A contractor that disinfects stations, schools and exhibition halls needs a six-wheel disinfection spraying robot. Today its crews walk the route with back-carried sprayers, breathing the mist and stopping often to refill. The robot carries the liquid, drives the route by itself indoors and out, and lays mist behind it and to either side. It works among doorways, ramps and door sills, and has to leave narrow aisles by turning on the spot or moving sideways, without scrubbing the floor covering. People may step in front of it. It meets light rain, its own mist and water-based disinfectants, and crews lift it empty into a van. They must be able to fill, drain and service it with hand tools.

The maker is a small builder of special machines. It has sheet-metal, machining, welding, printing, painting and assembly shops. Regular suppliers do castings, forgings, extrusions, mouldings in plastic and rubber, springs, gears and circuit boards.

| Need | Target or limit |
|---|---|
| Yearly volume | 100 |
| Liquid carried | 60 kg |
| Dry mass | 55 kg at most |
| Length, width, height at any steering and aiming angle | 1,200 × 780 × 1,300 mm at most |
| Driving speed | 1 m/s |
| Ramp, full | 8° |
| Door sill, full | 15 mm |
| Stop from 1 m/s, full, also down the ramp | within 0.5 m |
| Supply on board | 24 V |
| Running time at 520 W average | 1.4 h |
| Mist | at least 0.35 l/min, thrown 5 m |
| Aim | 80° to each side of straight back; 5° down to 40° up |

## Design

## What a full tank asks of the wheels

I expect about 62.5 kg dry, so I size for 122.5 kg full: 122.5 × 9.81 / 6 = 200 N a wheel. The 8° ramp with 2% rolling resistance takes 122.5 × 9.81 × (0.139 + 0.02) = 191 N. A sideways skid at a friction of 0.8 puts 160 N on each tyre at the floor, and that sizes the legs and guides.

## Turning without scrubbing

| Option | At 122.5 kg | Verdict |
|---|---|---|
| Skid steering | Four corner wheels resist with 4 × 160 N × 0.335 m = 214 Nm; it scrubs the floor and can't move sideways | out |
| Two driven wheels, four omnidirectional | The ramp asks 6 Nm of each driven wheel; no sideways travel | out |
| Six driven wheels, each steered ±90° | 2 Nm a wheel on the ramp; turns on the spot and crabs | chosen |

For uneven floors, rockers would share the load but link neighbouring wheels and pass shocks to the liquid. Rigid legs would leave wheels hanging at a sill. I give each wheel its own vertical slide, so that one module design serves six places and comes off alone.

## The wheel module

A 125 mm wheel holds a direct-drive motor and a power-off brake. Its one-sided leg hangs from a kingpin 48 mm inboard of the tyre's middle. Two 20 × 37 × 9 bearings, 24 mm between centres, carry the kingpin. In a skid each takes (160 × 167.5 + 200 × 48) / 24, about 1.5 kN, plus a share of the side force.

Two 12 mm hollow shafts run in four ball bushings. Full, each bushing takes 200 × 116 / (32 × 2) = 363 N. A skid raises that to about 830 N, against a static rating of 1,290 N.

Two springs give 5.9 N/mm together. From empty to full the body sinks about 17 mm, and 17 mm of bump travel remains.

## Drives

| Axis | Needs | Has |
|---|---|---|
| Wheel | 191 N / 6 × 0.0625 m = 2.0 Nm | 2.5 Nm rated, 7.5 peak, brake 4 |
| Steering | peak drive 120 N × 0.048 m = 5.8 Nm | 5 Nm rated, 12 peak, brake 7.5 |
| Pan | under 0.5 Nm on the ramp | 4 Nm, self-locking worm |
| Tilt | 1.9 kg, even 150 mm off the axis: 2.8 Nm | 200 N × 47.7 mm = 9.5 Nm at the worst angle |
| Fan | 0.2 Nm at 14,000 rpm (estimate) | 350 W motor |

## Where 60 litres sit

The pack and drivers lie low in a folded hull, 744 × 350 mm. A deck on eight posts carries the tray and tank above it. Tanks beside the hull would take the room of the wheel modules. The tank's body is 690 × 400 × 249 mm; rounded edges, walls and a channel in the floor leave about 61 l. The channel sits astride a shelf, and three hoops hold the tank down. The two rear hoops also carry the turret, and the front one steadies the tower with the computer, beacon and sensors.

## Throwing mist 5 m

Plain nozzles on the body would leave the drops to fall short and could not be aimed. I use an air blast: a 4 bar pump feeds a 0.4 l/min tip in the mouth of a ducted fan. The turret pans ±90° and tilts from 10° down to 45° up. The actuator's pins move from 113 to 174 mm apart, 61 mm of its 65 mm stroke.

## Stopping for people

A laser scanner looks 0.6 m past the bumper. Two stop buttons, the scanner and a safety edge release two contactors, and all brakes close. The wheel brakes hold 6 × 4 / 0.0625 = 384 N. The edge has only 20 mm of overtravel, so docking, with the scanner muted, is held to 0.1 m/s by the safety controller: 10 mm of delay and 2 mm of braking (at 0.2 m/s, 26 mm). So are reversing and crabbing, where only ultrasonic sensors watch. Safety scanners must cover the rear and both sides too, and here the design misses its need: their places have to be worked out, and each adds about 0.25 kg. The model below has neither these scanners nor the weight saving that the dry mass asks for; both must be in it before release. Whether a docking robot stops within the edge's 20 mm is to be tested.

## Making a hundred a year

Only the tank and tyres justify moulds.

| Pieces | Material | Process and what it asks |
|---|---|---|
| Hull, deck, tray, tower, covers | aluminium 5052 | laser and brake; holes clear of bends |
| Hoops, stays, bumper | 6063 box tube | sawn, drilled; rivet nuts in the hoops, key holes in stays and bumper |
| Legs, guide blocks, plates, housings | 6061 | milled; bearing seats in one set-up |
| Hubs, covers, posts | 6061 | turned |
| Axles, kingpins, pan shaft, pivot pin | stainless 303 | turned |
| Cradle | mild steel | laser, rolled or folded, welded |
| Fogger shells, muzzle, vane ring | PA12 | powder printed |
| Tank | HDPE | rotomoulded |
| Tyres | natural rubber | pressed in a mould |
| Gaskets | EPDM foam | laser-cut |

Motors, brakes, bearings, bushings, dampers, pack, drivers, pump, valves, impeller and sensors are bought.

## Leads and hoses that move

Each wheel motor's lead leaves through its hollow axle and hangs in a bow between clips on leg and carrier. Both leads of a module end in one sealed plug. Cables rise from the hull in pipes that stand 13.5 mm above the tray's floor, so spills stay out on the level. Nose down on the ramp, 23 mm can stand at the front pipe, so the tray needs a drain farther forward. A 21 mm conduit feeds the pan box; free loops reach the fogger and actuator. The pump draws through a strainer whose bowl unscrews by hand.

## Assembly and service

The hull is welded and takes its six modules. The belly pan comes up with the pack and drivers on it, the hull is wired from above, and the lid closes it. Deck, tray, shelf, tank, hoops, tower, platform and turret follow. For service the belly pan is to drop while the robot stands on its wheels, but as drawn the scanner's lead holds it after about 4 mm and the drivers' leads after about 10 mm, so all of these must be longer. The drain cock is behind a rear hatch.

## Check against the brief

| Target | Verdict |
|---|---|
| 100 a year | Not shown: only the tank and tyres need moulds, but shop hours for 600 modules must be worked out |
| 60 kg of liquid | Not shown: about 61 l to the brim, with almost no air space; a moulding 1% small loses 1.8 l, so the tank must grow |
| Dry mass 55 kg | **Missed**: about 62.5 kg estimated; six steered, braked modules weigh about 26 kg. 7.5 kg and whatever the added scanners, larger pack and larger tank weigh must come off before release, starting with the modules |
| Length 1,200 mm | Met: 1,026 with the fogger 10° down |
| Width 780 mm | Met: 702 as the wheels swing |
| Height 1,300 mm | Met: about 1,180 at 45° up, with the tank empty and the body high on its springs |
| 1 m/s | Not shown: 920°/s on a 125 mm wheel is 1.00 m/s, but a loaded tyre rolls smaller; the motor must turn faster |
| 8° ramp | Met: 191 N needed, 240 N rated |
| 15 mm sill | 17 mm of travel left; the climb is to be tested |
| Stop in 0.5 m | To be tested: 0.16 m level, 0.28 m down the ramp, plus about 0.1 m for delay |
| 24 V | Met: 25.6 V pack |
| 1.4 h at 520 W | To be tested: 768 Wh / 520 W = 1.48 h from a new pack; below 95% of its capacity it misses, so a larger one must be chosen |
| 0.35 l/min, 5 m | 0.4 l/min by the tip's rating; throw to be tested |
| Aim | Met: ±90°, 10° down to 45° up |
| Turn on the spot, move sideways | Met: 53° and 90° of steering. As a leg swings 90°, the tread's edges slip 14 mm × π/2 = 22 mm; to be tested on floor coverings, and the tread crowned if it marks them |
| Stop for people | **Missed** at the rear and both sides: only ultrasonic sensors watch there, and safety scanners must be added before release |
| Disinfectants | Not shown: chlorine attacks 303 stainless and natural rubber; the buyer must name the agents before materials are settled |
| Lift into a van | Not shown: 62.5 kg is 21 kg each for three people; their grips have to be worked out |

Trade-offs I accept or still have to test:

- A full tank lasts 150 minutes, longer than a charge.
- Steering has no hard stop. About 3° past 90° the tyre meets the foot plate, so the range rests on the absolute encoder until a stop is added to the carrier.
- The fan motor's case may reach 120 °C in its nylon ring and must be measured. The motor is bought with a 90 °C thermal switch on its case, which stops the fan before the ring softens. At 120 °C the fan would cut out, so the case needs more cooling, and then a long run as a test.
- Finger reach to the fan through the louvres, and rain at the tower's eave and cable exits, need tests. The impeller starts 27 mm in from the 5.5 mm louvres, and its shaft ends 53 mm in from the 7 mm rear grille. Where children reach in, ISO 13857 asks 20 mm behind slots up to 6 mm wide and 40 mm behind slots up to 8 mm. Louvres drawn 6 mm wide would leave nothing for the printer's error; these leave 0.5 mm, and the grille 1 mm. The printed slots are still to be gauged.
- The sonar and turret signal lines have no surge protection yet; suppressors must be added.

design.py (build123d, millimetres) builds the pieces and their assembly, and ends with product, the parts list, where each made piece names the folder of its shop programs. Its other words: bodies: what moves as one, the first standing still; joins: how the copies of a body hold; joints: a tree, each at 0 in the pose drawn; stops: copies that meet at the end of a range; loops: pins that close a linkage; rolls: how it runs on the floor; springs: their two ends; cables: drawn only; order: each copy with the way it comes from, and how far; show: about six seconds of the product at work; along: threaded on before the wire is fixed; carries: the load of its use; yearly: how many are made in a year; spec: the ratings, loads, sizes and flows of such a product; drives: what moves each axis; tools: tool points with their payload. Part 1 of 5:

FILE: design.py
"""Six-wheel disinfection spraying robot: sprung, steered hub-motor modules, a tank body and an aimed air-blast fogger."""
import functools
import math

from build123d import *


# ---- Running gear. A module's origin is on the floor under its kingpin, with +y inboard.
WHEEL_D = 125
AXLE_Z = WHEEL_D / 2
AXLE_PITCH = 335
AXLE_X = (-AXLE_PITCH, 0, AXLE_PITCH)
KINGPIN_Y = 257
WHEEL_OFFSET = 48
STEER_RANGE = 90
BUMP, DROOP = 25, 15
GUIDE_Y, ROD_X, SPRING_X = 68, 20, 51
ROD_D = 12
ROD_BORE, ROD_SOCKET_D, ROD_PRESS_D = 5, 12.03, 11.96  # hollow linear shafting, h6; it slips into the foot plate and is pressed into the carrier
BLOCK_HALF, BLOCK_T, BLOCK_Z, BLOCK_TOP = 35, 28, 138, 207
EAR_HALF, EAR_Z, EAR_R = 62, 197, 6
BLOCK_SCREW_Z = (152, 195)
BUSH_D, BUSH_L, BUSH_LIP, BUSH_LIP_D = 22, 32, 2, 15  # two ball bushings 12 x 22 x 32 in each H7 bore, between a lip and a circlip
BUSH_CLIP = (23, 1.1, 1)  # DIN 472 22: groove, its width, the clip's thickness
BLOCK_DOWEL_D, BLOCK_DOWEL_L, BLOCK_DOWEL_DEPTH, BLOCK_DOWEL_HOLE_D = 10, 7, 4.2, 10.2  # hollow dowels round the screws set the block upright
BACKING_T = 4
FOOT_Z, FOOT_T, FOOT_W, FOOT_SOCKET = 97, 10, 26, 4
FOOT_TOP = FOOT_Z + FOOT_T
CARRIER_Z, CARRIER_T, CARRIER_SOCKET = BLOCK_TOP + DROOP, 12, 20
CARRIER_TOP = CARRIER_Z + CARRIER_T
CARRIER_HALF, CARRIER_END = 31, 80
ROD_BOSS_D, ROD_BOSS_TOP = 21, CARRIER_Z + CARRIER_SOCKET + 4
CLAMP_SPACER_L, LEAD_BOW, LEG_CLAMP_Z, CLAMP_REACH, CLAMP_T = 40, 58, 88, 9, 2  # the hub motor's lead and its P-clips
ROD_L = CARRIER_Z + CARRIER_SOCKET - FOOT_TOP + FOOT_SOCKET
SPRING_D, SPRING_WIRE, SPRING_COILS, SPRING_FREE = 20, 2.2, 14, 110
SPRING_L = EAR_Z - FOOT_TOP
HOUSING_W, HOUSING_Z, HOUSING_R = 56, 145, 4
FLUTE_W, FLUTE_FLOOR_W, FLUTE_DEPTH, FLUTE_R = 28, 16, 3.5, 11
STEER_BEARING_Z = (151, 175)
GEARBOX_D, GEARBOX_Z, GEARBOX_SCREW = 44, 192, 22
GEARBOX_SEAT_Z, CORE_AT, CORE_D, CORE_DEPTH = 190, 20.5, 11, 54
GEAR_FLANGE_T, STEER_PLUG_Z = 4, 252
LEG_W, LEG_T, LEG_TOP = 40, 24, 138
SPIGOT_D, SPIGOT_L, DOWEL_D, DOWEL_Z = 16, 28, 6, 122
KINGPIN_TOP, DRIVE_BORE, DRIVE_DEPTH, KEY_W, KEY_TO, KEY_L = 188, 10, 21, 3, 6.4, 15
KINGPIN_BORE, RUN_OUT_D, SPIGOT_PLAY = 9, 4, 0.03
KINGPIN_SPACER_BORE, KINGPIN_SPACER_D = 20.2, 24  # between the inner rings: the upper bearing is pressed home against it
SEAL_LEAD_IN = 1  # takes the kingpin's collar down through the seal's lip
OUTPUT_GAP = 1  # between each gearbox's shoulder and the shaft that it turns, so that the gearbox carries no thrust
B6904, B6804, B6003, B6901 = (20, 37, 9), (20, 32, 7), (17, 35, 10), (12, 24, 6)  # bore, outside, width; all with two rubber seals (2RS)
HUB_SEAL, KINGPIN_SEAL, PAN_SEAL = (20, 30, 5), (25, 35, 5), (22, 35, 5)  # DIN 3760 lip seals: shaft, H8 bore, width
SEAT_FIT, PRESS = 0.015, 0.04  # N7 seats for outer rings in aluminium; interference of bushes and stator
JOURNAL_PLAY = 0.01  # g6 journals of axle and pan shaft, which slide into bearings whose outer rings are pressed
BORE_CLIPS = {B6904: (39, 1.6, 1.5), B6003: (37, 1.6, 1.5)}  # DIN 472: groove, its width, the clip's thickness
SEAT_6804, SEAT_6003, SEAT_6901 = (outside - SEAT_FIT for _, outside, _ in (B6804, B6003, B6901))
SEAT_6904 = B6904[1]  # H7: the lower bearing slides through the upper one's seat

# ---- Hub motor, along z with +z outboard and 0 in the tyre's middle.
RIM_D, TYRE_W, TYRE_SHOULDER, TREADS = 100, 48, 10, 20
HUB_FACE, HUB_BOSS_D, HUB_DISH_D, HUB_DISH, HUB_LIP_D = 36, 86, 64, 3, 104
MAGNET_D, MAGNET_Z, MAGNET_L = 86, -13, 20
STATOR_Z, STATOR_L, STATOR_D, STATOR_BORE = -12, 18, 76, 24
BRAKE_Z, BRAKE_D, BRAKE_BORE, BRAKE_GAP, BRAKE_SCREW_R = 10, 75, 22, 0.3, 29
ARMATURE_T, LEAF_T, LEAF_RADII, BRAKE_RIVET_D, BRAKE_HEAD_HOLE_D = 3, 0.4, (23, 35), 3, 6.4
BRAKE_SHIM_T, PRELOAD_L = 0.5, 0.8  # the shim is chosen to set the gap; both bearings slide on the axle, and a spring takes up the stack
HUB_POCKET_R, HUB_POCKET_D, HUB_POCKET_DEPTH = 28, 24, 6  # room for the brake's rivets
HUB_CORD, HUB_GLAND_D, HUB_GLAND_DEPTH = 1, 88.4, 0.8  # O-ring under the cover
ENCODER_Z, COVER_WEB_Z, NOSE_BEARING_Z, HUB_BEARING_Z = -18.8, -22, 24, -27
COVER_Z, COVER_FACE, COVER_BOSS_D, HUB_SCREW_R, HUB_SCREWS = -28, -34.5, 42, 46.5, 6
AXLE_FLATS, AXLE_SLOT, AXLE_SHANK, AXLE_END, AXLE_BORE, AXLE_KEY_W = 17, 4, 16, -70, 8, 6
AXLE_HOLE_D, MODULE_LEAD_D = AXLE_SHANK + 0.05, 6
LEG_FACE = LEG_T / 2 - WHEEL_OFFSET

# ---- Hull and deck
PLATE, SHEET, PANEL = 3, 2, 1.5
GASKET_T, GASKET_GAP = 2, 1  # soft closed-cell EPDM sponge, and what its screws squeeze it to
GASKET_WASHER = (5.3, 10, GASKET_GAP)  # ISO 7089 M5: one lies in each screw hole of a gasket, so that the screws clamp metal on metal
HULL_X, HULL_Y, HULL_Z, HULL_TOP, HULL_LIP = 369, 175, 125, 235, 25
HULL_END = HULL_X + PLATE
BELLY_X, BELLY_Y, BELLY_LAP = 361, 148, 19  # opening that the belly pan shuts
BELLY_END, BELLY_RIM = 368, 16  # its ends are folded down, which keeps them flat on the gasket
LID_Z, FLOOR_Z, END_COVER_X = HULL_TOP + GASKET_GAP, HULL_Z - GASKET_GAP, HULL_END + GASKET_GAP
LID_TOP = LID_Z + PLATE
LID_TONGUE, LID_LIP_Z = 120, 210
LID_SCREWS = [(x, y) for y in (-159, 159) for x in (-345, -250, -140, 140, 250, 345)]
BELLY_SCREWS = [(x, y) for y in (-159, 159) for x in range(-342, 343, 76)]
HULL_DRAINS, HULL_DRAIN_D = [(-290, -120), (60, -120)], 8
END_WINDOW = [(-52, 188, 6), (-38, 148, 6), (38, 148, 6), (52, 188, 6)]
END_COVER = [(-78, 208), (-50, 116), (50, 116), (78, 208)]
END_SCREWS = [(-62, 197), (62, 197), (-44, 138), (44, 138)]
END_PORT_Y, END_PORT_Z = 140, 208
REAR_PORT_Z = 200
DRIVER_X = (-250, 85, 250)
PANEL_HOLE_D = 22.3  # for 22 mm panel parts
PANEL_PLAY = 0.3  # of other panel holes over the threads that pass through them
SOCKET_Z, SOCKET_THREAD, SOCKET_TAIL, SOCKET_WAY = 185, 22, 14, 3.5  # one sealed socket takes both leads of a wheel module
RELEASE_AT = (168, 180)  # the brakes' release button on the far wall
LIDAR_Z, LIDAR_SCREW_Y = 172, 22  # on the front cover, where it scans at shin height
POST_D = 25
POSTS = [(x, y) for y in (-100, 100) for x in (-250, -140, 140, 250)]
DECK_X, DECK_Y, DECK_Z, DECK_TOP = (-354, 334), 222, 285, 310
POST_L = DECK_TOP - SHEET - LID_TOP
DECK_WINDOWS = [(-330, -160, -70, 70), (-120, 120, -125, 125), (160, 240, -70, 0),
                *((*xs, side * 135, side * 202) for side in (-1, 1) for xs in ((-335, -225), (-185, -45), (-5, 135), (175, 315)))]
RISERS, RISER_D, RISER_PIPE, RISER_Z = [(-320, -100), (200, 30)], 30, (22, 25), (230, 325)  # the pipes stand above any spill in the tray
RISER_WAYS = [{"Ethernet": (-4, -4, 5), "stop": (-4, 4, 4), "bus": (4, -4, 5), "logic": (4, 4, 5)},
              {"supply": (2, 5, 6), "fan": (2, -4, 7), "stop": (-6, 0, 4)}]  # x, y and diameter of each cable in a pipe's seal
BUMPER_HALF, BUMPER_W, BOX_WALL, EDGE_DEPTH = 249, 20, 1.5, 30
WING_L, WING_ANGLE = 87, 30  # the ends are swept back, out over the wheels' tracks
BUMPER_X = -HULL_END - POST_L
BATTERY_AT, CONTROLLER_AT, CONTACTORS_AT, FUSES_AT = (-85, 0), (-338, 20), [(170, 95), (170, -95)], (337, 0)
BATTERY_EARS = [(x, y) for y in (-110, 110) for x in (-108, 108)]
DRIVER_EARS, CONTROLLER_EARS, SMALL_EARS = [(-55, 0), (55, 0)], [(0, -72), (0, 72)], [(0, -42), (0, 42)]

# ---- Tray, tank and hoops
TRAY_FRONT, TRAY_END, TRAY_Y, TRAY_TOP = -355, 368, 225, 450
TRAY_FLOOR = DECK_TOP + PANEL
REAR_X, REAR_SEAM, REAR_SCREW_X, REAR_SCREW_Z = 395, 348, 357, (359, 425)
HATCH_AT, HATCH_SIZE, HATCH_SCREW = (37, 375), (118, 86), (52, 36)
HATCH_OPENING, HATCH_CORNER = (106, 76), 13  # takes a flat hand
REAR_STOP_AT = (318, 395)  # the second stop button, on the far wall beside the turret
REAR_SONAR_Y, REAR_SONAR_Z, REAR_SONAR_D, DRAIN_Z, DRAIN_SLOT = 130, 377, 20, 327, (6, 20)
HOOP_X, HOOP_W, HOOP_FOOT, HOOP_TOP = (-220, 145, 277), 20, 316, 688
HOOP_Y = TRAY_Y - PANEL
HOOP_SCREW_Z, RAIL_Z, RAIL_H, BAR_SCREW_Y = (326, 414), 596, 30, 105
RIVET_NUT_D = 7
TANK_L, TANK_W, TANK_TOP, TANK_R = 690, 400, 664, 55
TANK_Z, TANK_WALL, TANK_CHANNEL = 415, 3.5, 8
TANK_RIB_X, TANK_RIB_DEPTH = (55, 210), 4  # troughs that keep the top flat
TANK_BOSSES = [(484, 13), (533, 26), (608, 13)]  # height and radius
FILLER_AT, FILLER_D, PROBE_AT, PORT_D = (-50, 0), 100, (-165, 75), 20
OUTLET_AT = (222, -100)
TANK_DRAIN_AT, COCK_Z, COCK_X, COCK_BORE, COCK_STEM, COCK_SEAT, COCK_BALL_D = (270, HATCH_AT[0] - 10), 388, 318, 12, 32, 18, 21  # drain cock behind the hatch
G14, G12 = (13.157, 1.337), (20.955, 1.814)  # pipe threads G1/4 and G1/2: diameter and pitch
SHELF_X, SHELF_Y, SHELF_WAIST, SHELF_FOOT = (-225, 175), 178, 108, 160  # its top carries the middle of the tank's floor; its legs lean in to stand beside the posts
SHELF_TOP = TANK_Z + TANK_CHANNEL
SHELF_SCREWS = [(x, y) for y in (-150, 150) for x in (-205, -25, 155)]
FLOOR_DRAINS, FLOOR_DRAIN_D = [(x, y) for y in (-190, 190) for x in (-155, 195)], 8  # clear of the wheel modules' plugs
PAD_L, PAD_T = 260, 6
PIPE_Z, SOLENOID_AT, PIPE_EARS = 360, (288, -25), [(-24, 0), (24, 0)]
STRAINER_L = 38  # it is screwed into the pump's inlet, with its bowl in the open
HOSE_D, HOSE_BORE, BARB_D, BARB_BORE, BARB_L, TUBE_D, TUBE_BORE = 12, 8, 8.4, 6, 16, 9, 6
LINE_X, LINE_Y, LINE_PITCH, LINE_CLIP_Z = 76, 213, 18, (442, RAIL_Z)  # the pump's hose and lead on the far side
SHELF_WINDOW = (-100, 60, 12, 100)
BOARD_AT, BOARD_SIZE, BOARD_T, STANDOFF_L = (78, 620), (140, 100), 1.6, 8  # y and z on the tower's back wall, in the dry
BOARD_HOLES = [(x, y) for y in (-44, 44) for x in (-64, -6, 64)]
BOARD_PLUGS = {"supply": (60, 22), "turret": (60, -16), "pump": (34, 40), "valve": (14, 40), "sonar": (20, -41),
               "lamp far": (-40, 40), "lamp near": (-40, -41), "bus": (-62, 0)}
ELBOW_AT, ELBOW_D, ELBOW_REACH = (328, 334), 25, 14
ELBOW_CLAMP_Y, ELBOW_WAY = -186, 4
TIE_Z, TIE_W, CONDUIT_AT = 556, 4.5, (171, -212)
LAMP_X, LAMP_Y, LAMP_BRACKET_W, LAMP_SCREW_Z = -382, 202, 36, (410, 432)
LAMP_LEAD_X, LAMP_CLAMP_Z = -295, 416

# ---- Tower
TOWER_Y, TOWER_FRONT, TOWER_BACK, TOWER_Z, TOWER_TOP = 158, -435, -380, 440, 843
TOWER_IN = TOWER_Y - PANEL
BROW_Z, BROW_X, CHIN_X, CHIN_Z = 800, -399, -206, 749
NOSE, CROWN = (-176, 768), (-199, TOWER_TOP)
HOOD_FLANGE, HOOD_END, HOOD_EAVE = 21, -202, -195
CAPPING_W, CAPPING_T, CAPPING_LIP, WEEP_D = 11, 1, 2.5, 4
HOOD_SCREWS = [(-423, 470), (-423, 595), (-423, 644), (-423, 735), (-351, 831), (-262, 831)]
SIDE_UNIT_AT, SIDE_UNIT_SCREW = (-380, 731), (25, 27)
STAY_W, STAY_Y, STAY_Z, STAY_TOP, STAY_SCREW_Z = TRAY_FRONT - TOWER_BACK, 90, 318, 560, (335, 420)
TOWER_WAY_X, TOWER_WAY_Z, TOWER_WAY_D = -408, 385, 22
BOARD_WAY_Y, BOARD_WAY_D, LOOM_R, LOOM_HANGERS_X = 45, 30, 7.5, (-200, 90)  # the spray board's loom
BEACON_AT, BEACON_SCREW_R = (-350, -70), 27
COMPUTER_AT, COMPUTER_SCREWS = (-290, 0), [(x, y) for y in (-81, 81) for x in (-40, 40)]
STOP_AT, CAMERA_Z, FRONT_SCREW_Y = (70, 745), 640, 25
ANTENNA_Y, REAR_CAMERA_Y, PROBE_WAY_Y = (-62, -22, 30), 15, 75

# ---- Pan and tilt mount
PLATFORM_Y, PLATFORM_TOP = (-116, 220), HOOP_TOP + PLATE
PAN_X, PAN_RANGE = 225, 90
PAN_BOX_X, PAN_BOX_Y, PAN_BOX_H = (-85, 43), 32, 102
PAN_POCKET_X, PAN_POCKET_Y, PAN_POCKET_H, PAN_POCKET_R = (-79, 33), 28, 56, 11
PAN_PILLAR_X, PAN_PILLAR_Y, PAN_TAIL_Y = (-41, 25), 22, 5  # the pocket narrows at the foot screws
PAN_BEARING_Z, PAN_WAIST_D, PAN_CORE = (62, 84), 31, (-56, 42, 97)  # the core's x, diameter and height
PAN_FOOT_SCREWS = [(x, y) for y in (-27, 27) for x in PAN_PILLAR_X]
PAN_MOTOR_SCREWS, PAN_MOTOR_SINK, PAN_SINK_D, PAN_SCREW_HOLE_D = [(x, y) for y in (-16, 16) for x in (-24, 24)], 18, 8, 5
FAN_LEAD_D, TILT_LEAD_D, CONDUIT_D = 7, 4, 21  # corrugated conduit NW17, with a bore of 16.5
PAN_WAYS, PAN_SOCKET_TAIL = [(-4, 34, 16), (0, 68, 12)], 6  # y, z and thread of the sockets for fan lead and actuator lead
CONDUIT_WAY = (-62, 29, 25)  # x, z, diameter
PAN_DRAIN_X, PAN_DRAIN_D = -20, 6
PAN_FLANGE_D, PAN_FLANGE_Z, PAN_FLANGE_T, PAN_PILOT_D, PAN_SHAFT_END = 50, 103, 5, 12, 58
PAN_BORE, PAN_BORE_DEPTH, PAN_KEY_W, PAN_KEY_TO, PAN_KEY_L = 8, 24, 2, 5, 18
YOKE_Z = PLATFORM_TOP + PAN_FLANGE_Z + PAN_FLANGE_T
YOKE_X, YOKE_Y = 27, 32
YOKE_SCREWS = [(x, y) for y in (-14, 14) for x in (-14, 14)]
TILT_Z, TILT, TILT_LIMITS = 868, 34, (-10, 45)
ACTUATOR_FOOT, ARM_EYE = (58, 832), (168, 18)
PIVOT_D, LINK_PIN_D, PIVOT_TUBE_D, PIVOT_TUBE_L, PIVOT_BUSH_D = 10, 6, 20, 53.2, 14
ARM_Y, ARM_X, ARM_WEB_END = 15, (-44, 177), 122
VALVE_BARB = (32, 26)  # along the valve, and up from it
PUMP_AT, PUMP_Z, PUMP_PORTS, PUMP_EARS = (205, 85), 34, (-31, 42), [(x, y) for y in (40, 110) for x in (-36, 36)]

# ---- Fogger, along x with the mouth at +x and 0 above the tilt axis
BARREL_H, BODY_R, SHELL_WALL = 96, 68, 3
BODY_REAR, BODY_BELT, BARREL_END, MOUTH_X = -140, (-105, -12), 210, 291
BODY_TAPER = [(25, 62), (65, 51.5), (105, 45.5), (160, 42.5), (BARREL_END, 41)]
SADDLE_X, SADDLE_WRAP, SADDLE_SCREW_X, SADDLE_SCREW_ANGLE, SADDLE_HOLE_D = (-105, 22), 58, -94, 25, 4
CLAMP_X, CLAMP_W, BAND_T = -56, 12, 0.7
HANDLE_W = 30
HANDLE_WALL = 2.5
HANDLE_OUTSIDE = [(-132, 30), (-136, 84, 20), (-94, 145, 22), (68, 145, 22), (132, 28)]
HANDLE_OPENING = [(88, 28), (48, 119, 14), (-54, 119, 14), (-84, 66, 14), (-84, 30)]
SHELL_SCREWS = [(-122, 62), (-75, 94), (108, 48.5), (160, 45), (160, -45), (-8, 70), (60, -55), (-124, -63)]
INLET_AT, CORD_GRIP_AT, CORD_GRIP_D, CORD_GRIP_L = (-109, 130), (-138, 80), 13, 5
VANE_X, MOTOR_D, MOTOR_SCREW_Y, FAN_X, FAN_R, FAN_BLADES = (-50, -16), 42, 14.5, (-76, -54), 63.5, 7
SPIDER_X = (240, 256)
VANE_SCREW_X, VANE_SCREW_ANGLES, VANE_PLAY = -26, (-90, -18), 0.2  # two screws draw the vane ring onto pads in the far shell
FINGER_X, FINGER_R, FINGER_DEPTH = (-33, -14, 5, 24), 20, 1.8
FINGER_Z = HANDLE_OPENING[1][1] + FINGER_DEPTH - FINGER_R
NOZZLE_TAIL, NOZZLE_STEP, NOZZLE_TIP, NOZZLE_THREAD, NOZZLE_BORE, TIP_THREAD = -42, -22, 14, (-26, -13), 3, 8
INLET_ENDS, INLET_D, INLET_BORES, INLET_STEP = (-22, 33), 18, (3, 4), 2

# Depths of blind threads
POST_THREAD, ROD_THREAD, HUB_THREAD, BRAKE_THREAD, GEARBOX_THREAD, BLOCK_THREAD, PAN_FOOT_THREAD, CLAMP_THREAD = 13, 14, 8, 5.5, 16, 20, 12, 7.5

PITCH = {3: 0.5, 4: 0.7, 5: 0.8, 6: 1.0, 8: 1.25}
CLEAR = {3: 3.4, 4: 4.5, 5: 5.5, 6: 6.6, 8: 9.0}
CLINCH = {3: (4.2, 6.3, 1.5), 4: (5.4, 7.9, 2), 5: (6.4, 8.7, 2)}  # hole, body, height
AIM = {"+X": (0, 90, 0), "-X": (0, -90, 0), "+Y": (-90, 0, 0), "-Y": (90, 0, 0), "+Z": (0, 0, 0), "-Z": (180, 0, 0)}
UP = (Align.CENTER, Align.CENTER, Align.MIN)
SIDES = (-1, 1)


# ---------------------------------------------------------------- Features that many pieces use
def at(x, y, z, aim="+Z"):
    return Location((x, y, z), AIM[aim])


def side_aim(side):
    return "+Y" if side > 0 else "-Y"


def end_aim(end):
    return "+X" if end > 0 else "-X"


def square(half_x, half_y):
    return [(x, y) for y in (-half_y, half_y) for x in (-half_x, half_x)]


def ring_of(radius, count, start=0):
    return [(radius * math.cos(a), radius * math.sin(a)) for a in (math.radians(start + 360 * k / count) for k in range(count))]


def shifted(origin, points):
    return [(origin[0] + x, origin[1] + y) for x, y in points]


def outline(plane, corners):
    """A sketch through corners; a third number rounds its corner."""
    with BuildSketch(plane) as sketch:
        Polygon(*[c[:2] for c in corners], align=None)
        for x, y, radius in (c for c in corners if len(c) > 2):
            fillet(sketch.vertices().sort_by_distance((x, y, 0))[0], radius)
    return sketch.sketch


def prism(plane, corners, length, both=False, mode=Mode.ADD):
    extrude(outline(plane, corners), amount=length, dir=plane.z_dir, both=both, mode=mode)


def rectangle(x0, x1, y0, y1, radius=0):
    return [(x, y, radius) if radius else (x, y) for x, y in ((x0, y0), (x1, y0), (x1, y1), (x0, y1))]


def slab(x0, x1, y0, y1, z0, z1, radius=0, mode=Mode.ADD):
    prism(Plane.XY.offset(z0), rectangle(x0, x1, y0, y1, radius), z1 - z0, mode=mode)


def boss(place, diameter, length, mode=Mode.ADD):
    with Locations(place):
        Cylinder(diameter / 2, length, align=UP, mode=mode)


def holes(places, diameter, depth):
    with Locations(*places):
        Hole(diameter / 2, depth)


def tapped(places, size, depth):
    """Blind threads, drilled three pitches deeper."""
    holes(places, size, depth)
    holes(places, round(size - PITCH[size], 1), depth + 3 * PITCH[size])


def chamfered(profile):
    """A turned profile of (radius, z); a third number breaks its corner."""
    points = []
    for k, corner in enumerate(profile):
        here = Vector(corner[:2])
        near = (profile[k - 1], profile[(k + 1) % len(profile)])
        points += [tuple(here + (Vector(n[:2]) - here).normalized() * corner[2])[:2] for n in near] if len(corner) > 2 else [corner]
    return points


def turned(profile, mode=Mode.ADD):
    revolve(outline(Plane.XZ, chamfered(profile)), Axis.Z, mode=mode)


def groove(diameter, z, width):
    turned(rectangle(diameter / 2, diameter, z, z + width), Mode.SUBTRACT)


def bend_radius(thickness):
    return thickness if thickness < 3 else thickness + 1


def folded(line, thickness, radius=None):
    """The section of a folded strip whose metal lies to the left of line; radius is that inside its bends."""
    points = [Vector(p) for p in line]
    ways = [(b - a).normalized() for a, b in zip(points, points[1:])]
    right, left = [], []
    for point, before, after in zip(points, [ways[0], *ways], [*ways, ways[-1]]):
        across = Vector(-before.Y - after.Y, before.X + after.X) * (thickness / (1 + before.dot(after)))
        turn, inner = before.cross(after).Z, radius or bend_radius(thickness)
        radii = [(), ()] if abs(turn) < 1e-6 else [(inner + thickness,), (inner,)][::1 if turn > 0 else -1]
        right.append((point.X, point.Y, *radii[0]))
        left.append(((point + across).X, (point + across).Y, *radii[1]))
    return right + left[::-1]


def flange(start, end, outward, toward, height, thickness, wings=0):
    """A square bend along the sheet's outer edge start-end, and its wall; wings lengthen the wall at both ends to close a corner."""
    start, end, outward, toward = Vector(start), Vector(end), Vector(outward), Vector(toward)
    along, radius = outward.cross(toward), bend_radius(thickness) + thickness
    first, length = (start if (end - start).dot(along) > 0 else end), (end - start).length
    plane = Plane(first, outward, along)
    with BuildSketch(plane) as bend:
        with Locations((0, radius)):
            Circle(radius)
            Circle(radius - thickness, mode=Mode.SUBTRACT)
        Rectangle(radius, radius, align=Align.MIN, mode=Mode.INTERSECT)
    extrude(bend.sketch, amount=length, dir=along)
    prism(plane, rectangle(radius - thickness, radius, radius, height), length)
    if wings:
        prism(plane.offset(-wings), rectangle(radius - thickness, radius, radius + thickness, height), length + 2 * wings)


PLATE_BEND, SHEET_BEND, PANEL_BEND = (bend_radius(thickness) + thickness for thickness in (PLATE, SHEET, PANEL))

# ---------------------------------------------------------------- Hub motor
RIM_R, RIM_Z = RIM_D / 2, TYRE_W / 2
NOSE_SEAT_END = NOSE_BEARING_Z + B6901[2]
HUB_SEAT_END, HUB_SEAL_END = HUB_BEARING_Z + B6804[2], COVER_FACE + HUB_SEAL[2]
HUB_OUTSIDE = [(RIM_R, -RIM_Z, 0.5), (RIM_R, RIM_Z), (HUB_LIP_D / 2, RIM_Z), (HUB_LIP_D / 2, RIM_Z + 3, 1), (HUB_BOSS_D / 2, RIM_Z + 3),
               (HUB_BOSS_D / 2, HUB_FACE, 1.5), (HUB_DISH_D / 2, HUB_FACE, 0.5), (HUB_DISH_D / 2, HUB_FACE - HUB_DISH), (0, HUB_FACE - HUB_DISH)]
HUB_INSIDE = [(0, NOSE_SEAT_END + 1), (10, NOSE_SEAT_END + 1), (10, NOSE_SEAT_END), (SEAT_6901 / 2, NOSE_SEAT_END), (SEAT_6901 / 2, NOSE_BEARING_Z, 0.5),
              (41.5, NOSE_BEARING_Z), (41.5, MAGNET_Z + MAGNET_L), (MAGNET_D / 2, MAGNET_Z + MAGNET_L), (MAGNET_D / 2, HUB_GLAND_DEPTH - RIM_Z, 0.2),
              (HUB_GLAND_D / 2, HUB_GLAND_DEPTH - RIM_Z), (HUB_GLAND_D / 2, -RIM_Z)]
HUB_PROFILE = HUB_OUTSIDE + HUB_INSIDE
COVER_OUTSIDE = [(COVER_BOSS_D / 2, COVER_FACE, 1), (COVER_BOSS_D / 2, COVER_Z), (HUB_LIP_D / 2, COVER_Z, 1), (HUB_LIP_D / 2, -RIM_Z)]
COVER_SPIGOT = [(MAGNET_D / 2 - 0.02, -RIM_Z), (MAGNET_D / 2 - 0.02, COVER_WEB_Z, 0.5), (25, COVER_WEB_Z), (25, HUB_SEAT_END)]
COVER_BEARING_SEAT = [(SEAT_6804 / 2, HUB_SEAT_END, 0.5), (SEAT_6804 / 2, HUB_BEARING_Z), (14, HUB_BEARING_Z)]
COVER_SEAL_SEAT = [(14, HUB_SEAL_END), (HUB_SEAL[1] / 2, HUB_SEAL_END), (HUB_SEAL[1] / 2, COVER_FACE, 0.5)]
COVER_PROFILE = COVER_OUTSIDE + COVER_SPIGOT + COVER_BEARING_SEAT + COVER_SEAL_SEAT
CAP_PROFILE = [(0, 0), (HUB_DISH_D / 2 + 0.045, 0, 0.6), (HUB_DISH_D / 2 + 0.045, HUB_DISH, 0.3), (0, HUB_DISH)]
LEAF_Z = NOSE_BEARING_Z - LEAF_T
ARMATURE_Z = LEAF_Z - ARMATURE_T
AXLE_SHOULDER, BRAKE_END = LEG_FACE - AXLE_SLOT, ARMATURE_Z - BRAKE_GAP
SPRING_SHOULDER, SHIM_SHOULDER = HUB_SEAT_END + PRELOAD_L, NOSE_BEARING_Z - BRAKE_SHIM_T
JOURNAL_R, NOSE_JOURNAL_R = (B6804[0] - JOURNAL_PLAY) / 2, (B6901[0] - JOURNAL_PLAY) / 2
STATOR_SEAT_R, BRAKE_SEAT_R = (STATOR_BORE + PRESS) / 2, (BRAKE_BORE - 0.05) / 2  # both are keyed; the brake is bonded against its shoulder
AXLE_PROFILE = [(0, AXLE_END), (AXLE_SHANK / 2, AXLE_END, 1), (AXLE_SHANK / 2, AXLE_SHOULDER), (JOURNAL_R, AXLE_SHOULDER, 0.5), (JOURNAL_R, SPRING_SHOULDER),
                (13, SPRING_SHOULDER), (13, STATOR_Z), (STATOR_SEAT_R, STATOR_Z), (STATOR_SEAT_R, BRAKE_Z, 0.3), (BRAKE_SEAT_R, BRAKE_Z), (BRAKE_SEAT_R, BRAKE_END, 0.5),
                (7.5, BRAKE_END), (7.5, SHIM_SHOULDER), (NOSE_JOURNAL_R, SHIM_SHOULDER), (NOSE_JOURNAL_R, NOSE_SEAT_END, 0.5), (0, NOSE_SEAT_END)]
AXLE_KEY_FLOOR, AXLE_KEY_END, AXLE_FLAT_END = 9, STATOR_Z - 3, LEG_FACE + 1
AXLE_WAY_Z, AXLE_WAY_D, BRAKE_WAY_Z, BRAKE_WAY_D = STATOR_Z - 2.7, 5, BRAKE_Z - 2, 3
BRAKE_SCREWS, BRAKE_RIVETS, HUB_POCKETS = ring_of(BRAKE_SCREW_R, 3), ring_of(BRAKE_SCREW_R, 3, 60), ring_of(HUB_POCKET_R, 3, 60)


def make_hub():
    with BuildPart() as hub:
        turned(HUB_PROFILE)
        tapped([at(x, y, -RIM_Z, "-Z") for x, y in ring_of(HUB_SCREW_R, HUB_SCREWS)], 3, HUB_THREAD)
        tapped([at(x, y, NOSE_BEARING_Z, "-Z") for x, y in BRAKE_SCREWS], 3, BRAKE_THREAD)
        holes([at(x, y, NOSE_BEARING_Z) for x, y in HUB_POCKETS], HUB_POCKET_D, HUB_POCKET_DEPTH)
    return hub.part


def make_hub_cover():
    with BuildPart() as cover:
        turned(COVER_PROFILE)
        holes([at(x, y, COVER_Z) for x, y in ring_of(HUB_SCREW_R, HUB_SCREWS)], CLEAR[3], 5)
    return cover.part


def make_hub_cap():
    with BuildPart() as cap:
        turned(CAP_PROFILE)
    return cap.part


def make_tyre():
    with BuildPart() as tyre:
        revolve(outline(Plane.XZ, [(RIM_R, -RIM_Z), (AXLE_Z, -RIM_Z, TYRE_SHOULDER), (AXLE_Z, RIM_Z, TYRE_SHOULDER), (RIM_R, RIM_Z)]), Axis.Z)
        for side in SIDES:  # staggered tread grooves, open toward each side
            with BuildSketch(Plane.XY.offset(2 * side)) as tread:
                with PolarLocations(AXLE_Z, TREADS, start_angle=side * 90 / TREADS):
                    Rectangle(6, 3.5)
            extrude(tread.sketch, amount=side * RIM_Z, mode=Mode.SUBTRACT)
    return tyre.part


def make_axle():
    with BuildPart() as axle:
        turned(AXLE_PROFILE)
        holes([at(0, 0, AXLE_END)], AXLE_BORE, STATOR_Z - AXLE_END)  # way of the motor's lead
        holes([at(0, 13, AXLE_WAY_Z, "+Y")], AXLE_WAY_D, 13)
        holes([at(0, 0, NOSE_SEAT_END)], AXLE_WAY_D, NOSE_SEAT_END - STATOR_Z + 1)  # way of the brake's lead
        holes([at(0, -13, BRAKE_WAY_Z, "+Y")], BRAKE_WAY_D, 13)
        with BuildSketch(Plane.XZ.offset(-AXLE_KEY_FLOOR)) as keyway:
            with Locations((0, AXLE_KEY_END + 20)):
                SlotCenterToCenter(40, AXLE_KEY_W, rotation=90)
        extrude(keyway.sketch, amount=-6, mode=Mode.SUBTRACT)
        for side in SIDES:  # flats that carry the motor's reaction into the leg
            slab(-10, 10, side * (AXLE_FLATS / 2 - 0.03), side * 12, AXLE_SHOULDER, AXLE_FLAT_END, mode=Mode.SUBTRACT)
    return axle.part


def axle_key(length):
    slab(0.03 - AXLE_KEY_W / 2, AXLE_KEY_W / 2 - 0.03, AXLE_KEY_FLOOR + 0.2, 14, 0, length)


def make_stator():
    with BuildPart() as stator:
        Cylinder(STATOR_D / 2, STATOR_L, align=UP)
        with PolarLocations(STATOR_D / 2, 18):
            Box(5, 2.5, STATOR_L, align=UP, mode=Mode.SUBTRACT)
        revolve(outline(Plane.XZ, rectangle(20, 34, -3.5, STATOR_L + 3.5, 3)), Axis.Z)  # winding heads
        Hole(STATOR_BORE / 2)
        axle_key(STATOR_L)
    return stator.part


def make_brake_body():
    with BuildPart() as body:  # its permanent magnet pulls the armature on; its coil cancels the magnet
        turned(rectangle(BRAKE_BORE / 2, BRAKE_D / 2, 0, BRAKE_END - BRAKE_Z))
        axle_key(BRAKE_END - BRAKE_Z)
    return body.part


def make_brake_armature():
    with BuildPart() as armature:  # riveted to its spring; the screws' heads stand free in its holes
        turned(rectangle(14, BRAKE_D / 2, ARMATURE_Z, LEAF_Z))
        holes([at(x, y, LEAF_Z) for x, y in BRAKE_SCREWS], BRAKE_HEAD_HOLE_D, ARMATURE_T)
        for x, y in BRAKE_RIVETS:
            boss(at(x, y, LEAF_Z), BRAKE_RIVET_D, LEAF_T)
            boss(at(x, y, NOSE_BEARING_Z), 1.8 * BRAKE_RIVET_D, 1)
    return armature.part


def make_brake_spring():
    with BuildPart() as leaf:  # screwed to the hub between the rivets: it carries the torque, and bends to let the armature cross the gap
        turned(rectangle(*LEAF_RADII, LEAF_Z, NOSE_BEARING_Z))
        holes([at(x, y, LEAF_Z) for x, y in BRAKE_SCREWS], CLEAR[3], 1)
        holes([at(x, y, LEAF_Z) for x, y in BRAKE_RIVETS], BRAKE_RIVET_D, 1)
    return leaf.part


def make_encoder_board():
    with BuildPart() as board:
        turned(rectangle(13.02, 33, 0, 1.6))
        with Locations((0, 0, -1.2)):
            with PolarLocations(28, 3, angular_range=60):
                Box(3, 4, 1.2, align=UP)
    return board.part


# ---------------------------------------------------------------- Steering head and suspension
CLIP_Z, CLIP_GROOVE = STEER_BEARING_Z[1] + B6904[2], (19, 1.3)  # groove for DIN 471 20
SPIGOT_R, COLLAR_R = (SPIGOT_D - SPIGOT_PLAY) / 2, KINGPIN_SEAL[0] / 2  # the spigot slips in, so that the spring pin can clock it before its retaining compound sets
KINGPIN_PROFILE = [(0, LEG_TOP - SPIGOT_L), (SPIGOT_R, LEG_TOP - SPIGOT_L, 1), (SPIGOT_R, LEG_TOP), (COLLAR_R, LEG_TOP, SEAL_LEAD_IN), (COLLAR_R, STEER_BEARING_Z[0], 0.8),
                   (B6904[0] / 2, STEER_BEARING_Z[0]), (B6904[0] / 2, KINGPIN_TOP, 1), (0, KINGPIN_TOP)]
KINGPIN_SPACER_PROFILE = rectangle(KINGPIN_SPACER_BORE / 2, KINGPIN_SPACER_D / 2, 0, STEER_BEARING_Z[1] - STEER_BEARING_Z[0] - B6904[2])
ROD_PROFILE = [(ROD_BORE / 2, 0), (ROD_D / 2, 0, 0.6), (ROD_D / 2, ROD_L, 0.6), (ROD_BORE / 2, ROD_L)]
GEARBOX_SCREWS = square(GEARBOX_SCREW, GEARBOX_SCREW)
BLOCK_OUTLINE = [(-BLOCK_HALF, BLOCK_Z), (BLOCK_HALF, BLOCK_Z), (BLOCK_HALF, EAR_Z, 5.5), (EAR_HALF, EAR_Z), (EAR_HALF, BLOCK_TOP, EAR_R),
                 (-EAR_HALF, BLOCK_TOP, EAR_R), (-EAR_HALF, EAR_Z), (-BLOCK_HALF, EAR_Z, 5.5)]
BLOCK_BACK = GUIDE_Y + BLOCK_T / 2
BLOCK_WINDOW = rectangle(-6.5, 6.5, BLOCK_SCREW_Z[0] + 9, BLOCK_SCREW_Z[1] - 9, 5.5)
BUSH_Z = BLOCK_Z + BUSH_LIP
BUSH_CLIP_Z = BUSH_Z + 2 * BUSH_L
KINGPIN_RUN_OUT_Z = KINGPIN_TOP - KEY_L - 1
CARRIER_WINDOW, LEG_POCKET, LEG_POCKET_DEPTH = rectangle(-18, 18, 33, 55, 5.5), rectangle(-14, 14, 81, 104, 5.5), 16
CARRIER_OUTLINE = rectangle(-CARRIER_HALF, CARRIER_HALF, -HOUSING_W / 2, CARRIER_END, 6)
FOOT_OUTLINE = rectangle(-EAR_HALF, EAR_HALF, GUIDE_Y - FOOT_W / 2, GUIDE_Y + FOOT_W / 2, 10)
HOUSING_FACE = [(-FLUTE_W / 2, HOUSING_W / 2), (-FLUTE_FLOOR_W / 2, HOUSING_W / 2 - FLUTE_DEPTH, FLUTE_R), (FLUTE_FLOOR_W / 2, HOUSING_W / 2 - FLUTE_DEPTH, FLUTE_R),
                (FLUTE_W / 2, HOUSING_W / 2), (HOUSING_W / 2, HOUSING_W / 2, HOUSING_R)]
HOUSING_OUTLINE = [(x * cos + y * sin, y * cos - x * sin, *radius) for cos, sin in ((1, 0), (0, 1), (-1, 0), (0, -1)) for x, y, *radius in HOUSING_FACE][::-1]
LEG_POCKET_FLOOR = LEG_T / 2 - LEG_POCKET_DEPTH
CLAMP_RISE = MODULE_LEAD_D / 2 + 1
LEAD_Y = LEG_POCKET_FLOOR + CLAMP_SPACER_L + CLAMP_RISE
CARRIER_CLAMP_Y, CARRIER_CLAMP_Z = LEAD_Y + CLAMP_REACH, CARRIER_Z + CARRIER_T / 2


def lead_in(place, diameter, size=0.5):
    """The chamfer at the mouth of a bore."""
    with Locations(place * Pos(0, 0, -size)):
        Cone(diameter / 2, diameter / 2 + size, size, align=UP, mode=Mode.SUBTRACT)


def bearing_seat(top, seat, bearing, levels):
    """One bore for two bearings, with a groove for the clip above them."""
    holes([at(0, 0, top)], seat, top - levels[0])
    boss(at(0, 0, levels[1] + bearing[2]), *BORE_CLIPS[bearing][:2], Mode.SUBTRACT)


def spacer_profile(bearing, levels):
    return rectangle(bearing[1] / 2 - 2, bearing[1] / 2 - 0.15, 0, levels[1] - levels[0] - bearing[2])


def make_kingpin_spacer():
    with BuildPart() as spacer:
        turned(KINGPIN_SPACER_PROFILE)
    return spacer.part


def make_leg():
    with BuildPart() as leg:
        prism(Plane.XZ, rectangle(-LEG_W / 2, LEG_W / 2, AXLE_Z, LEG_TOP), LEG_T / 2, both=True)
        boss(at(0, -LEG_T / 2, AXLE_Z, "+Y"), LEG_W, LEG_T)
        slab(-LEG_W, LEG_W, -LEG_T / 2, AXLE_SLOT - LEG_T / 2, AXLE_Z - AXLE_FLATS / 2, AXLE_Z + AXLE_FLATS / 2, mode=Mode.SUBTRACT)
        holes([at(0, 0, AXLE_Z, "+Y")], AXLE_HOLE_D, LEG_T)
        holes([at(0, 0, LEG_TOP)], SPIGOT_D, SPIGOT_L + 2)
        lead_in(at(0, 0, LEG_TOP), SPIGOT_D)
        holes([at(0, 0, DOWEL_Z, "+Y")], DOWEL_D, LEG_T)
        prism(Plane.XZ.offset(-LEG_T / 2), LEG_POCKET, LEG_POCKET_DEPTH, mode=Mode.SUBTRACT)
        holes([at(-CLAMP_REACH, LEG_POCKET_FLOOR, LEG_CLAMP_Z, "+Y")], 4, LEG_T)  # M4 for the lead's clip
    return leg.part


def make_kingpin():
    with BuildPart() as pin:
        turned(KINGPIN_PROFILE)
        groove(CLIP_GROOVE[0], CLIP_Z, CLIP_GROOVE[1])
        holes([at(0, 0, KINGPIN_TOP)], DRIVE_BORE, DRIVE_DEPTH)
        Hole(KINGPIN_BORE / 2, KINGPIN_TOP)
        slab(0, KEY_TO, -KEY_W / 2, KEY_W / 2, KINGPIN_TOP - KEY_L, KINGPIN_TOP, mode=Mode.SUBTRACT)
        holes([at(B6904[0] / 2, 0, KINGPIN_RUN_OUT_Z, "+X")], RUN_OUT_D, B6904[0] / 2)  # the keyway's cutter runs out here
        holes([at(0, 0, DOWEL_Z, "+Y")], DOWEL_D, SPIGOT_D)
    return pin.part


def make_steering_housing():
    with BuildPart() as housing:
        prism(Plane.XY.offset(HOUSING_Z), HOUSING_OUTLINE, CARRIER_Z - HOUSING_Z)
        Hole(KINGPIN_SEAL[1] / 2, CARRIER_Z)
        lead_in(at(0, 0, HOUSING_Z, "-Z"), KINGPIN_SEAL[1])
        bearing_seat(CARRIER_Z, SEAT_6904, B6904, STEER_BEARING_Z)
        holes([at(0, 0, CARRIER_Z)], GEARBOX_D, CARRIER_Z - GEARBOX_SEAT_Z)
        lead_in(at(0, 0, CARRIER_Z), GEARBOX_D)
        lead_in(at(0, 0, GEARBOX_SEAT_Z), SEAT_6904, 1)
        tapped([at(x, y, CARRIER_Z) for x, y in GEARBOX_SCREWS], 4, GEARBOX_THREAD)
        holes([at(x, y, HOUSING_Z) for x, y in square(CORE_AT, CORE_AT)], CORE_D, CORE_DEPTH)
    return housing.part


def make_carrier_plate():
    with BuildPart() as plate:
        prism(Plane.XY.offset(CARRIER_Z), CARRIER_OUTLINE, CARRIER_T)
        prism(Plane.XY.offset(CARRIER_Z), CARRIER_WINDOW, CARRIER_T, mode=Mode.SUBTRACT)
        holes([at(0, 0, CARRIER_Z)], GEARBOX_D, CARRIER_T)
        holes([at(x, y, CARRIER_Z) for x, y in GEARBOX_SCREWS], CLEAR[4], CARRIER_T)
        for side in SIDES:
            mouth = at(side * ROD_X, GUIDE_Y, CARRIER_Z, "-Z")
            boss(at(side * ROD_X, GUIDE_Y, CARRIER_TOP), ROD_BOSS_D, ROD_BOSS_TOP - CARRIER_TOP)
            holes([mouth], ROD_PRESS_D, CARRIER_SOCKET)
            holes([mouth], CLEAR[6], ROD_BOSS_TOP - CARRIER_Z)
            lead_in(mouth, ROD_PRESS_D)
        tapped([at(side * CARRIER_HALF, CARRIER_CLAMP_Y, CARRIER_CLAMP_Z, end_aim(side)) for side in SIDES], 4, CLAMP_THREAD)
    return plate.part


def make_foot_plate():
    with BuildPart() as plate:
        prism(Plane.XY.offset(FOOT_Z), FOOT_OUTLINE, FOOT_T)
        rods = [at(side * ROD_X, GUIDE_Y, FOOT_TOP) for side in SIDES]
        holes(rods, ROD_SOCKET_D, FOOT_SOCKET)
        holes(rods, CLEAR[6], FOOT_T)
        holes([at(side * SPRING_X, GUIDE_Y, FOOT_TOP) for side in SIDES], 8, FOOT_T)  # M8 for the dampers
    return plate.part

def make_guide_block():
    with BuildPart() as block:
        prism(Plane.XZ.offset(-BLOCK_BACK), BLOCK_OUTLINE, BLOCK_T)
        prism(Plane.XZ.offset(-BLOCK_BACK), BLOCK_WINDOW, BLOCK_T, mode=Mode.SUBTRACT)
        for side in SIDES:
            mouth = at(side * ROD_X, GUIDE_Y, BLOCK_TOP)
            holes([mouth], BUSH_LIP_D, BLOCK_TOP - BLOCK_Z)
            holes([mouth], BUSH_D, BLOCK_TOP - BUSH_Z)
            boss(at(side * ROD_X, GUIDE_Y, BUSH_CLIP_Z), *BUSH_CLIP[:2], Mode.SUBTRACT)
            lead_in(mouth, BUSH_D)
        holes([at(side * SPRING_X, GUIDE_Y, BLOCK_TOP) for side in SIDES], CLEAR[6], BLOCK_TOP - EAR_Z)
        screws = [at(0, BLOCK_BACK, z, "+Y") for z in BLOCK_SCREW_Z]
        tapped(screws, 8, BLOCK_THREAD)
        holes(screws, BLOCK_DOWEL_D, BLOCK_DOWEL_DEPTH)
    return block.part


def make_block_backing():
    with BuildPart() as plate:  # spreads the screws' pull over the hull's wall
        prism(Plane.XZ, rectangle(5 - BLOCK_HALF, BLOCK_HALF - 5, BLOCK_SCREW_Z[0] - 11, BLOCK_SCREW_Z[1] + 11, 10), BACKING_T)
        holes([at(0, 0, z, "+Y") for z in BLOCK_SCREW_Z], CLEAR[8], BACKING_T)
    return plate.part


def make_guide_rod():
    with BuildPart() as rod:
        turned(ROD_PROFILE)
        holes([at(0, 0, 0), at(0, 0, ROD_L)], 6, ROD_THREAD)
    return rod.part


def make_spring():
    with BuildPart() as spring:  # the coil's envelope
        turned(rectangle(SPRING_D / 2 - SPRING_WIRE, SPRING_D / 2, 0, SPRING_L))
    return spring.part


def make_damper_tube():
    with BuildPart() as tube:
        turned([(0, -9), (4, -9, 0.6), (4, 0), (7, 0), (7, 58, 1), (3.03, 58), (3.03, 4), (0, 4)])
    return tube.part


def make_damper_rod():
    with BuildPart() as rod:
        turned([(0, -57), (3, -57), (3, -3), (7, -3), (7, 0), (3, 0), (3, 19, 0.6), (0, 19)])
    return rod.part


def make_steering_motor():
    with BuildPart() as motor:
        boss(at(0, 0, GEARBOX_Z), GEARBOX_D - 0.04, CARRIER_TOP - GEARBOX_Z)
        slab(-HOUSING_W / 2, HOUSING_W / 2, -HOUSING_W / 2, HOUSING_W / 2, CARRIER_TOP, CARRIER_TOP + GEAR_FLANGE_T, HOUSING_R)
        holes([at(x, y, CARRIER_TOP) for x, y in GEARBOX_SCREWS], CLEAR[4], GEAR_FLANGE_T)
        with BuildSketch(Plane.XY.offset(CARRIER_TOP + GEAR_FLANGE_T)) as case:
            Rectangle(42, 42)
            chamfer(case.vertices(), 5)
        extrude(case.sketch, amount=32)
        boss(at(0, 21, STEER_PLUG_Z, "+Y"), 11, 7)  # socket
        holes([at(0, 0, GEARBOX_Z)], 16.1, 10.1)
        holes([at(0, 0, GEARBOX_Z + 7)], 20.1, 3.03)  # the output's own bearing
    return motor.part


def make_steering_output():
    with BuildPart() as shaft:
        low, shoulder = KINGPIN_TOP - KEY_L + 0.5, KINGPIN_TOP + OUTPUT_GAP
        turned([(0, low), (DRIVE_BORE / 2 - 0.015, low, 0.5), (DRIVE_BORE / 2 - 0.015, shoulder), (8, shoulder), (8, GEARBOX_Z + 4),
                (10, GEARBOX_Z + 4), (10, GEARBOX_Z + 10), (0, GEARBOX_Z + 10)])
        slab(0, KEY_TO - 0.2, 0.015 - KEY_W / 2, KEY_W / 2 - 0.015, low + 1, KINGPIN_TOP)
    return shaft.part


def make_corner_sonar():
    with BuildPart() as sonar:
        slab(-4.5, 14, -4.5, 4.5, 0, 2, 2)
        boss(at(10, 0, 4, "+X"), 15, 12)
        boss(at(22, 0, 4, "+X"), 19, 22)
        fillet(sonar.edges().sort_by(Axis.X)[-1], 4)
        Hole(CLEAR[4] / 2, 3)
    return sonar.part


# ---------------------------------------------------------------- Hull
POST_PROFILE = [(0, 0), (POST_D / 2, 0, 0.5), (POST_D / 2, POST_L, 0.5), (0, POST_L)]
FLOOR_SCREWS = [*shifted(BATTERY_AT, BATTERY_EARS), *(p for x in DRIVER_X for p in shifted((x, 0), DRIVER_EARS)), *shifted(CONTROLLER_AT, CONTROLLER_EARS),
                *(p for unit in (*CONTACTORS_AT, FUSES_AT) for p in shifted(unit, SMALL_EARS))]
LIDAR_SCREWS = [(side * LIDAR_SCREW_Y, LIDAR_Z) for side in SIDES]
BUMPER_WAY_Y, BUMPER_WAY_D, LEAD_WAY_D = -105, 8, 12


def make_hull():
    with BuildPart() as hull:
        lip = HULL_Y - HULL_LIP
        line = [(-lip, HULL_TOP), (-HULL_Y, HULL_TOP), (-HULL_Y, HULL_Z), (HULL_Y, HULL_Z), (HULL_Y, HULL_TOP), (lip, HULL_TOP)]
        prism(Plane.YZ, folded(line, PLATE), HULL_X, both=True)
        holes([at(x, side * HULL_Y, z, "+Y") for side in SIDES for x in AXLE_X for z in BLOCK_SCREW_Z], BLOCK_DOWEL_HOLE_D, PLATE)
        holes([at(x, side * HULL_Y, SOCKET_Z, "+Y") for side in SIDES for x in DRIVER_X] + [at(RELEASE_AT[0], HULL_Y, RELEASE_AT[1], "+Y")], PANEL_HOLE_D, PLATE)
        holes([at(*p, HULL_Z) for p in BELLY_SCREWS] + [at(*p, HULL_TOP) for p in LID_SCREWS], CLINCH[5][0], PLATE)
        slab(-BELLY_X, BELLY_X, -BELLY_Y, BELLY_Y, HULL_Z, HULL_Z + PLATE, 4, Mode.SUBTRACT)
    return hull.part


def make_belly_pan():
    with BuildPart() as pan:  # comes down with battery, drivers and switchgear while the robot stands on its wheels
        y = BELLY_Y + BELLY_LAP
        slab(-BELLY_END, BELLY_END, -y, y, FLOOR_Z - PANEL, FLOOR_Z)
        for end in SIDES:
            flange((end * BELLY_END, -y, FLOOR_Z), (end * BELLY_END, y, FLOOR_Z), (end, 0, 0), (0, 0, -1), BELLY_RIM, PANEL)
        holes([at(x, y, FLOOR_Z) for x, y in BELLY_SCREWS], CLEAR[5], PANEL)
        holes([at(x, y, FLOOR_Z) for x, y in FLOOR_SCREWS], CLINCH[5][0], PANEL)
        holes([at(x, y, FLOOR_Z) for x, y in HULL_DRAINS], HULL_DRAIN_D, PANEL)
    return pan.part


def frame_gasket(outside, inside, screws):
    """A flat gasket between two outlines, as thick as it is cut."""
    prism(Plane.XY, outside, GASKET_T)
    prism(Plane.XY, inside, GASKET_T, mode=Mode.SUBTRACT)
    holes([at(*p, 0) for p in screws], GASKET_WASHER[1], GASKET_T)


def make_belly_gasket():
    with BuildPart() as gasket:
        y = BELLY_Y + BELLY_LAP
        frame_gasket(rectangle(-BELLY_END, BELLY_END, -y, y, 2), rectangle(-BELLY_X, BELLY_X, -BELLY_Y, BELLY_Y, 4), BELLY_SCREWS)
    return gasket.part


def make_lid_gasket():
    with BuildPart() as gasket:
        outer, inner = HULL_Y - PLATE_BEND, HULL_Y - HULL_LIP
        frame_gasket(rectangle(-HULL_END, HULL_END, -outer, outer, 2), rectangle(3 - HULL_X, HULL_X - 3, -inner, inner, 4), LID_SCREWS)
    return gasket.part


def make_end_gasket():
    with BuildPart() as gasket:
        frame_gasket([(-76, 206, 3), (-53, 130, 3), (53, 130, 3), (76, 206, 3)], END_WINDOW, END_SCREWS)
    return gasket.part


def make_hull_drain():
    with BuildPart() as valve:  # a duckbill lets condensate out and no splash in
        radius = HULL_DRAIN_D / 2
        turned([(1.5, 1), (radius + 1, 1, 0.5), (radius + 1, 0), (radius, 0), (radius, -PANEL), (radius + 2, -PANEL), (radius + 2, -PANEL - 1), (1.5, -8), (0, -8), (0, -7), (1.5, -3)])
    return valve.part


def make_bumper_backing():
    with BuildPart() as plate:
        slab(-21, 21, -22, 22, 0, BACKING_T, 8)
        Hole(CLEAR[6] / 2)
    return plate.part


def hull_wall():
    prism(Plane.YZ, rectangle(-HULL_Y, HULL_Y, HULL_Z, HULL_TOP, PLATE_BEND), PLATE)
    prism(Plane.YZ, END_WINDOW, PLATE, mode=Mode.SUBTRACT)
    holes([at(0, y, z, "+X") for y, z in END_SCREWS], CLINCH[4][0], PLATE)


def make_hull_front():
    with BuildPart() as wall:
        hull_wall()
        holes([at(0, side * END_PORT_Y, END_PORT_Z, "+X") for side in SIDES], CLEAR[6], PLATE)
        holes([at(0, BUMPER_WAY_Y, REAR_PORT_Z, "+X")], LEAD_WAY_D, PLATE)
    return wall.part


def make_hull_rear():
    with BuildPart() as wall:
        hull_wall()
        holes([at(0, side * END_PORT_Y, REAR_PORT_Z, "+X") for side in SIDES], PANEL_HOLE_D, PLATE)
    return wall.part


def make_end_cover():
    with BuildPart() as cover:
        prism(Plane.YZ, [(*corner, 4) for corner in END_COVER], SHEET)
        holes([at(0, y, z, "+X") for y, z in END_SCREWS], CLEAR[4], SHEET)
    return cover.part


def make_front_cover():
    with BuildPart() as cover:  # carries the lidar, whose own gasket covers these holes
        add(make_end_cover())
        holes([at(0, y, z, "+X") for y, z in LIDAR_SCREWS], CLEAR[4], SHEET)
        holes([at(0, 0, LIDAR_Z, "+X")], LEAD_WAY_D, SHEET)
    return cover.part


def make_hull_lid():
    with BuildPart() as lid:
        slab(-HULL_END, HULL_END, -HULL_Y, HULL_Y, LID_Z, LID_TOP, 4)
        for end in SIDES:
            slab(end * HULL_END, end * (HULL_END + 2), -LID_TONGUE, LID_TONGUE, LID_Z, LID_TOP)
            flange((end * (HULL_END + 2), -LID_TONGUE, LID_TOP), (end * (HULL_END + 2), LID_TONGUE, LID_TOP), (end, 0, 0), (0, 0, -1), LID_TOP - LID_LIP_Z, PLATE)
        holes([at(x, y, LID_TOP) for x, y in LID_SCREWS], CLEAR[5], PLATE)
        holes([at(x, y, LID_TOP) for x, y in POSTS], CLEAR[6], PLATE)
        holes([at(x, y, LID_TOP) for x, y in RISERS], RISER_D, PLATE)
    return lid.part


def make_post():
    with BuildPart() as post:
        turned(POST_PROFILE)
        tapped([at(0, 0, 0), at(0, 0, POST_L)], 6, POST_THREAD)
    return post.part


def box_tube(plane, width, height, length):
    prism(plane, rectangle(-width / 2, width / 2, -height / 2, height / 2), length)
    prism(plane, rectangle(BOX_WALL - width / 2, width / 2 - BOX_WALL, BOX_WALL - height / 2, height / 2 - BOX_WALL), length, mode=Mode.SUBTRACT)


KEY_HOLE_D = 12
WING_WAY = Vector(math.sin(math.radians(WING_ANGLE)), math.cos(math.radians(WING_ANGLE)))


def make_bumper_bar():
    with BuildPart() as bar:
        box_tube(Plane.XZ.offset(-BUMPER_HALF - BUMPER_W), BUMPER_W, BUMPER_W, 2 * (BUMPER_HALF + BUMPER_W))
        for side in SIDES:
            split(bisect_by=Plane((0, side * BUMPER_HALF, 0), z_dir=(WING_WAY.X, side * (1 + WING_WAY.Y), 0)), keep=Keep.BOTTOM)
        holes([at(BUMPER_W / 2, side * END_PORT_Y, 0, "+X") for side in SIDES], CLEAR[6], BOX_WALL)
        holes([at(-BUMPER_W / 2, side * END_PORT_Y, 0, "+X") for side in SIDES], KEY_HOLE_D, BOX_WALL)
        holes([at(-BUMPER_W / 2, BUMPER_WAY_Y, 0, "+X")], BUMPER_WAY_D, BOX_WALL)
        holes([at(BUMPER_W / 2, BUMPER_WAY_Y, 0, "+X")], LEAD_WAY_D, BOX_WALL)
    return bar.part


def make_bumper_wing():
    with BuildPart() as wing:
        box_tube(Plane.XZ.offset(-WING_L), BUMPER_W, BUMPER_W, WING_L + BUMPER_W)
        split(bisect_by=Plane((0, 0, 0), z_dir=(-WING_WAY.X, 1 + WING_WAY.Y, 0)), keep=Keep.TOP)
    return wing.part


def bumper_line(ahead):
    """The bumper's run in plan, so far ahead of the tubes' middle."""
    knee = Vector(-ahead, BUMPER_HALF + ahead * math.tan(math.radians(WING_ANGLE / 2)))
    tip = Vector(0, BUMPER_HALF) + WING_WAY * WING_L + Vector(-WING_WAY.Y, WING_WAY.X) * ahead
    return [(tip.X, -tip.Y), (knee.X, -knee.Y), (knee.X, knee.Y), (tip.X, tip.Y)]


def make_safety_edge():
    with BuildPart() as edge:
        nose = bumper_line(BUMPER_W / 2 + EDGE_DEPTH)
        prism(Plane.XY, bumper_line(BUMPER_W / 2) + nose[::-1], BUMPER_W / 2, both=True)
        middles = [(Vector(a) + Vector(b)) / 2 + Vector(0, 0, side * BUMPER_W / 2) for a, b in zip(nose, nose[1:]) for side in SIDES]
        fillet([edge.edges().sort_by_distance(middle)[0] for middle in middles], 6)
    return edge.part
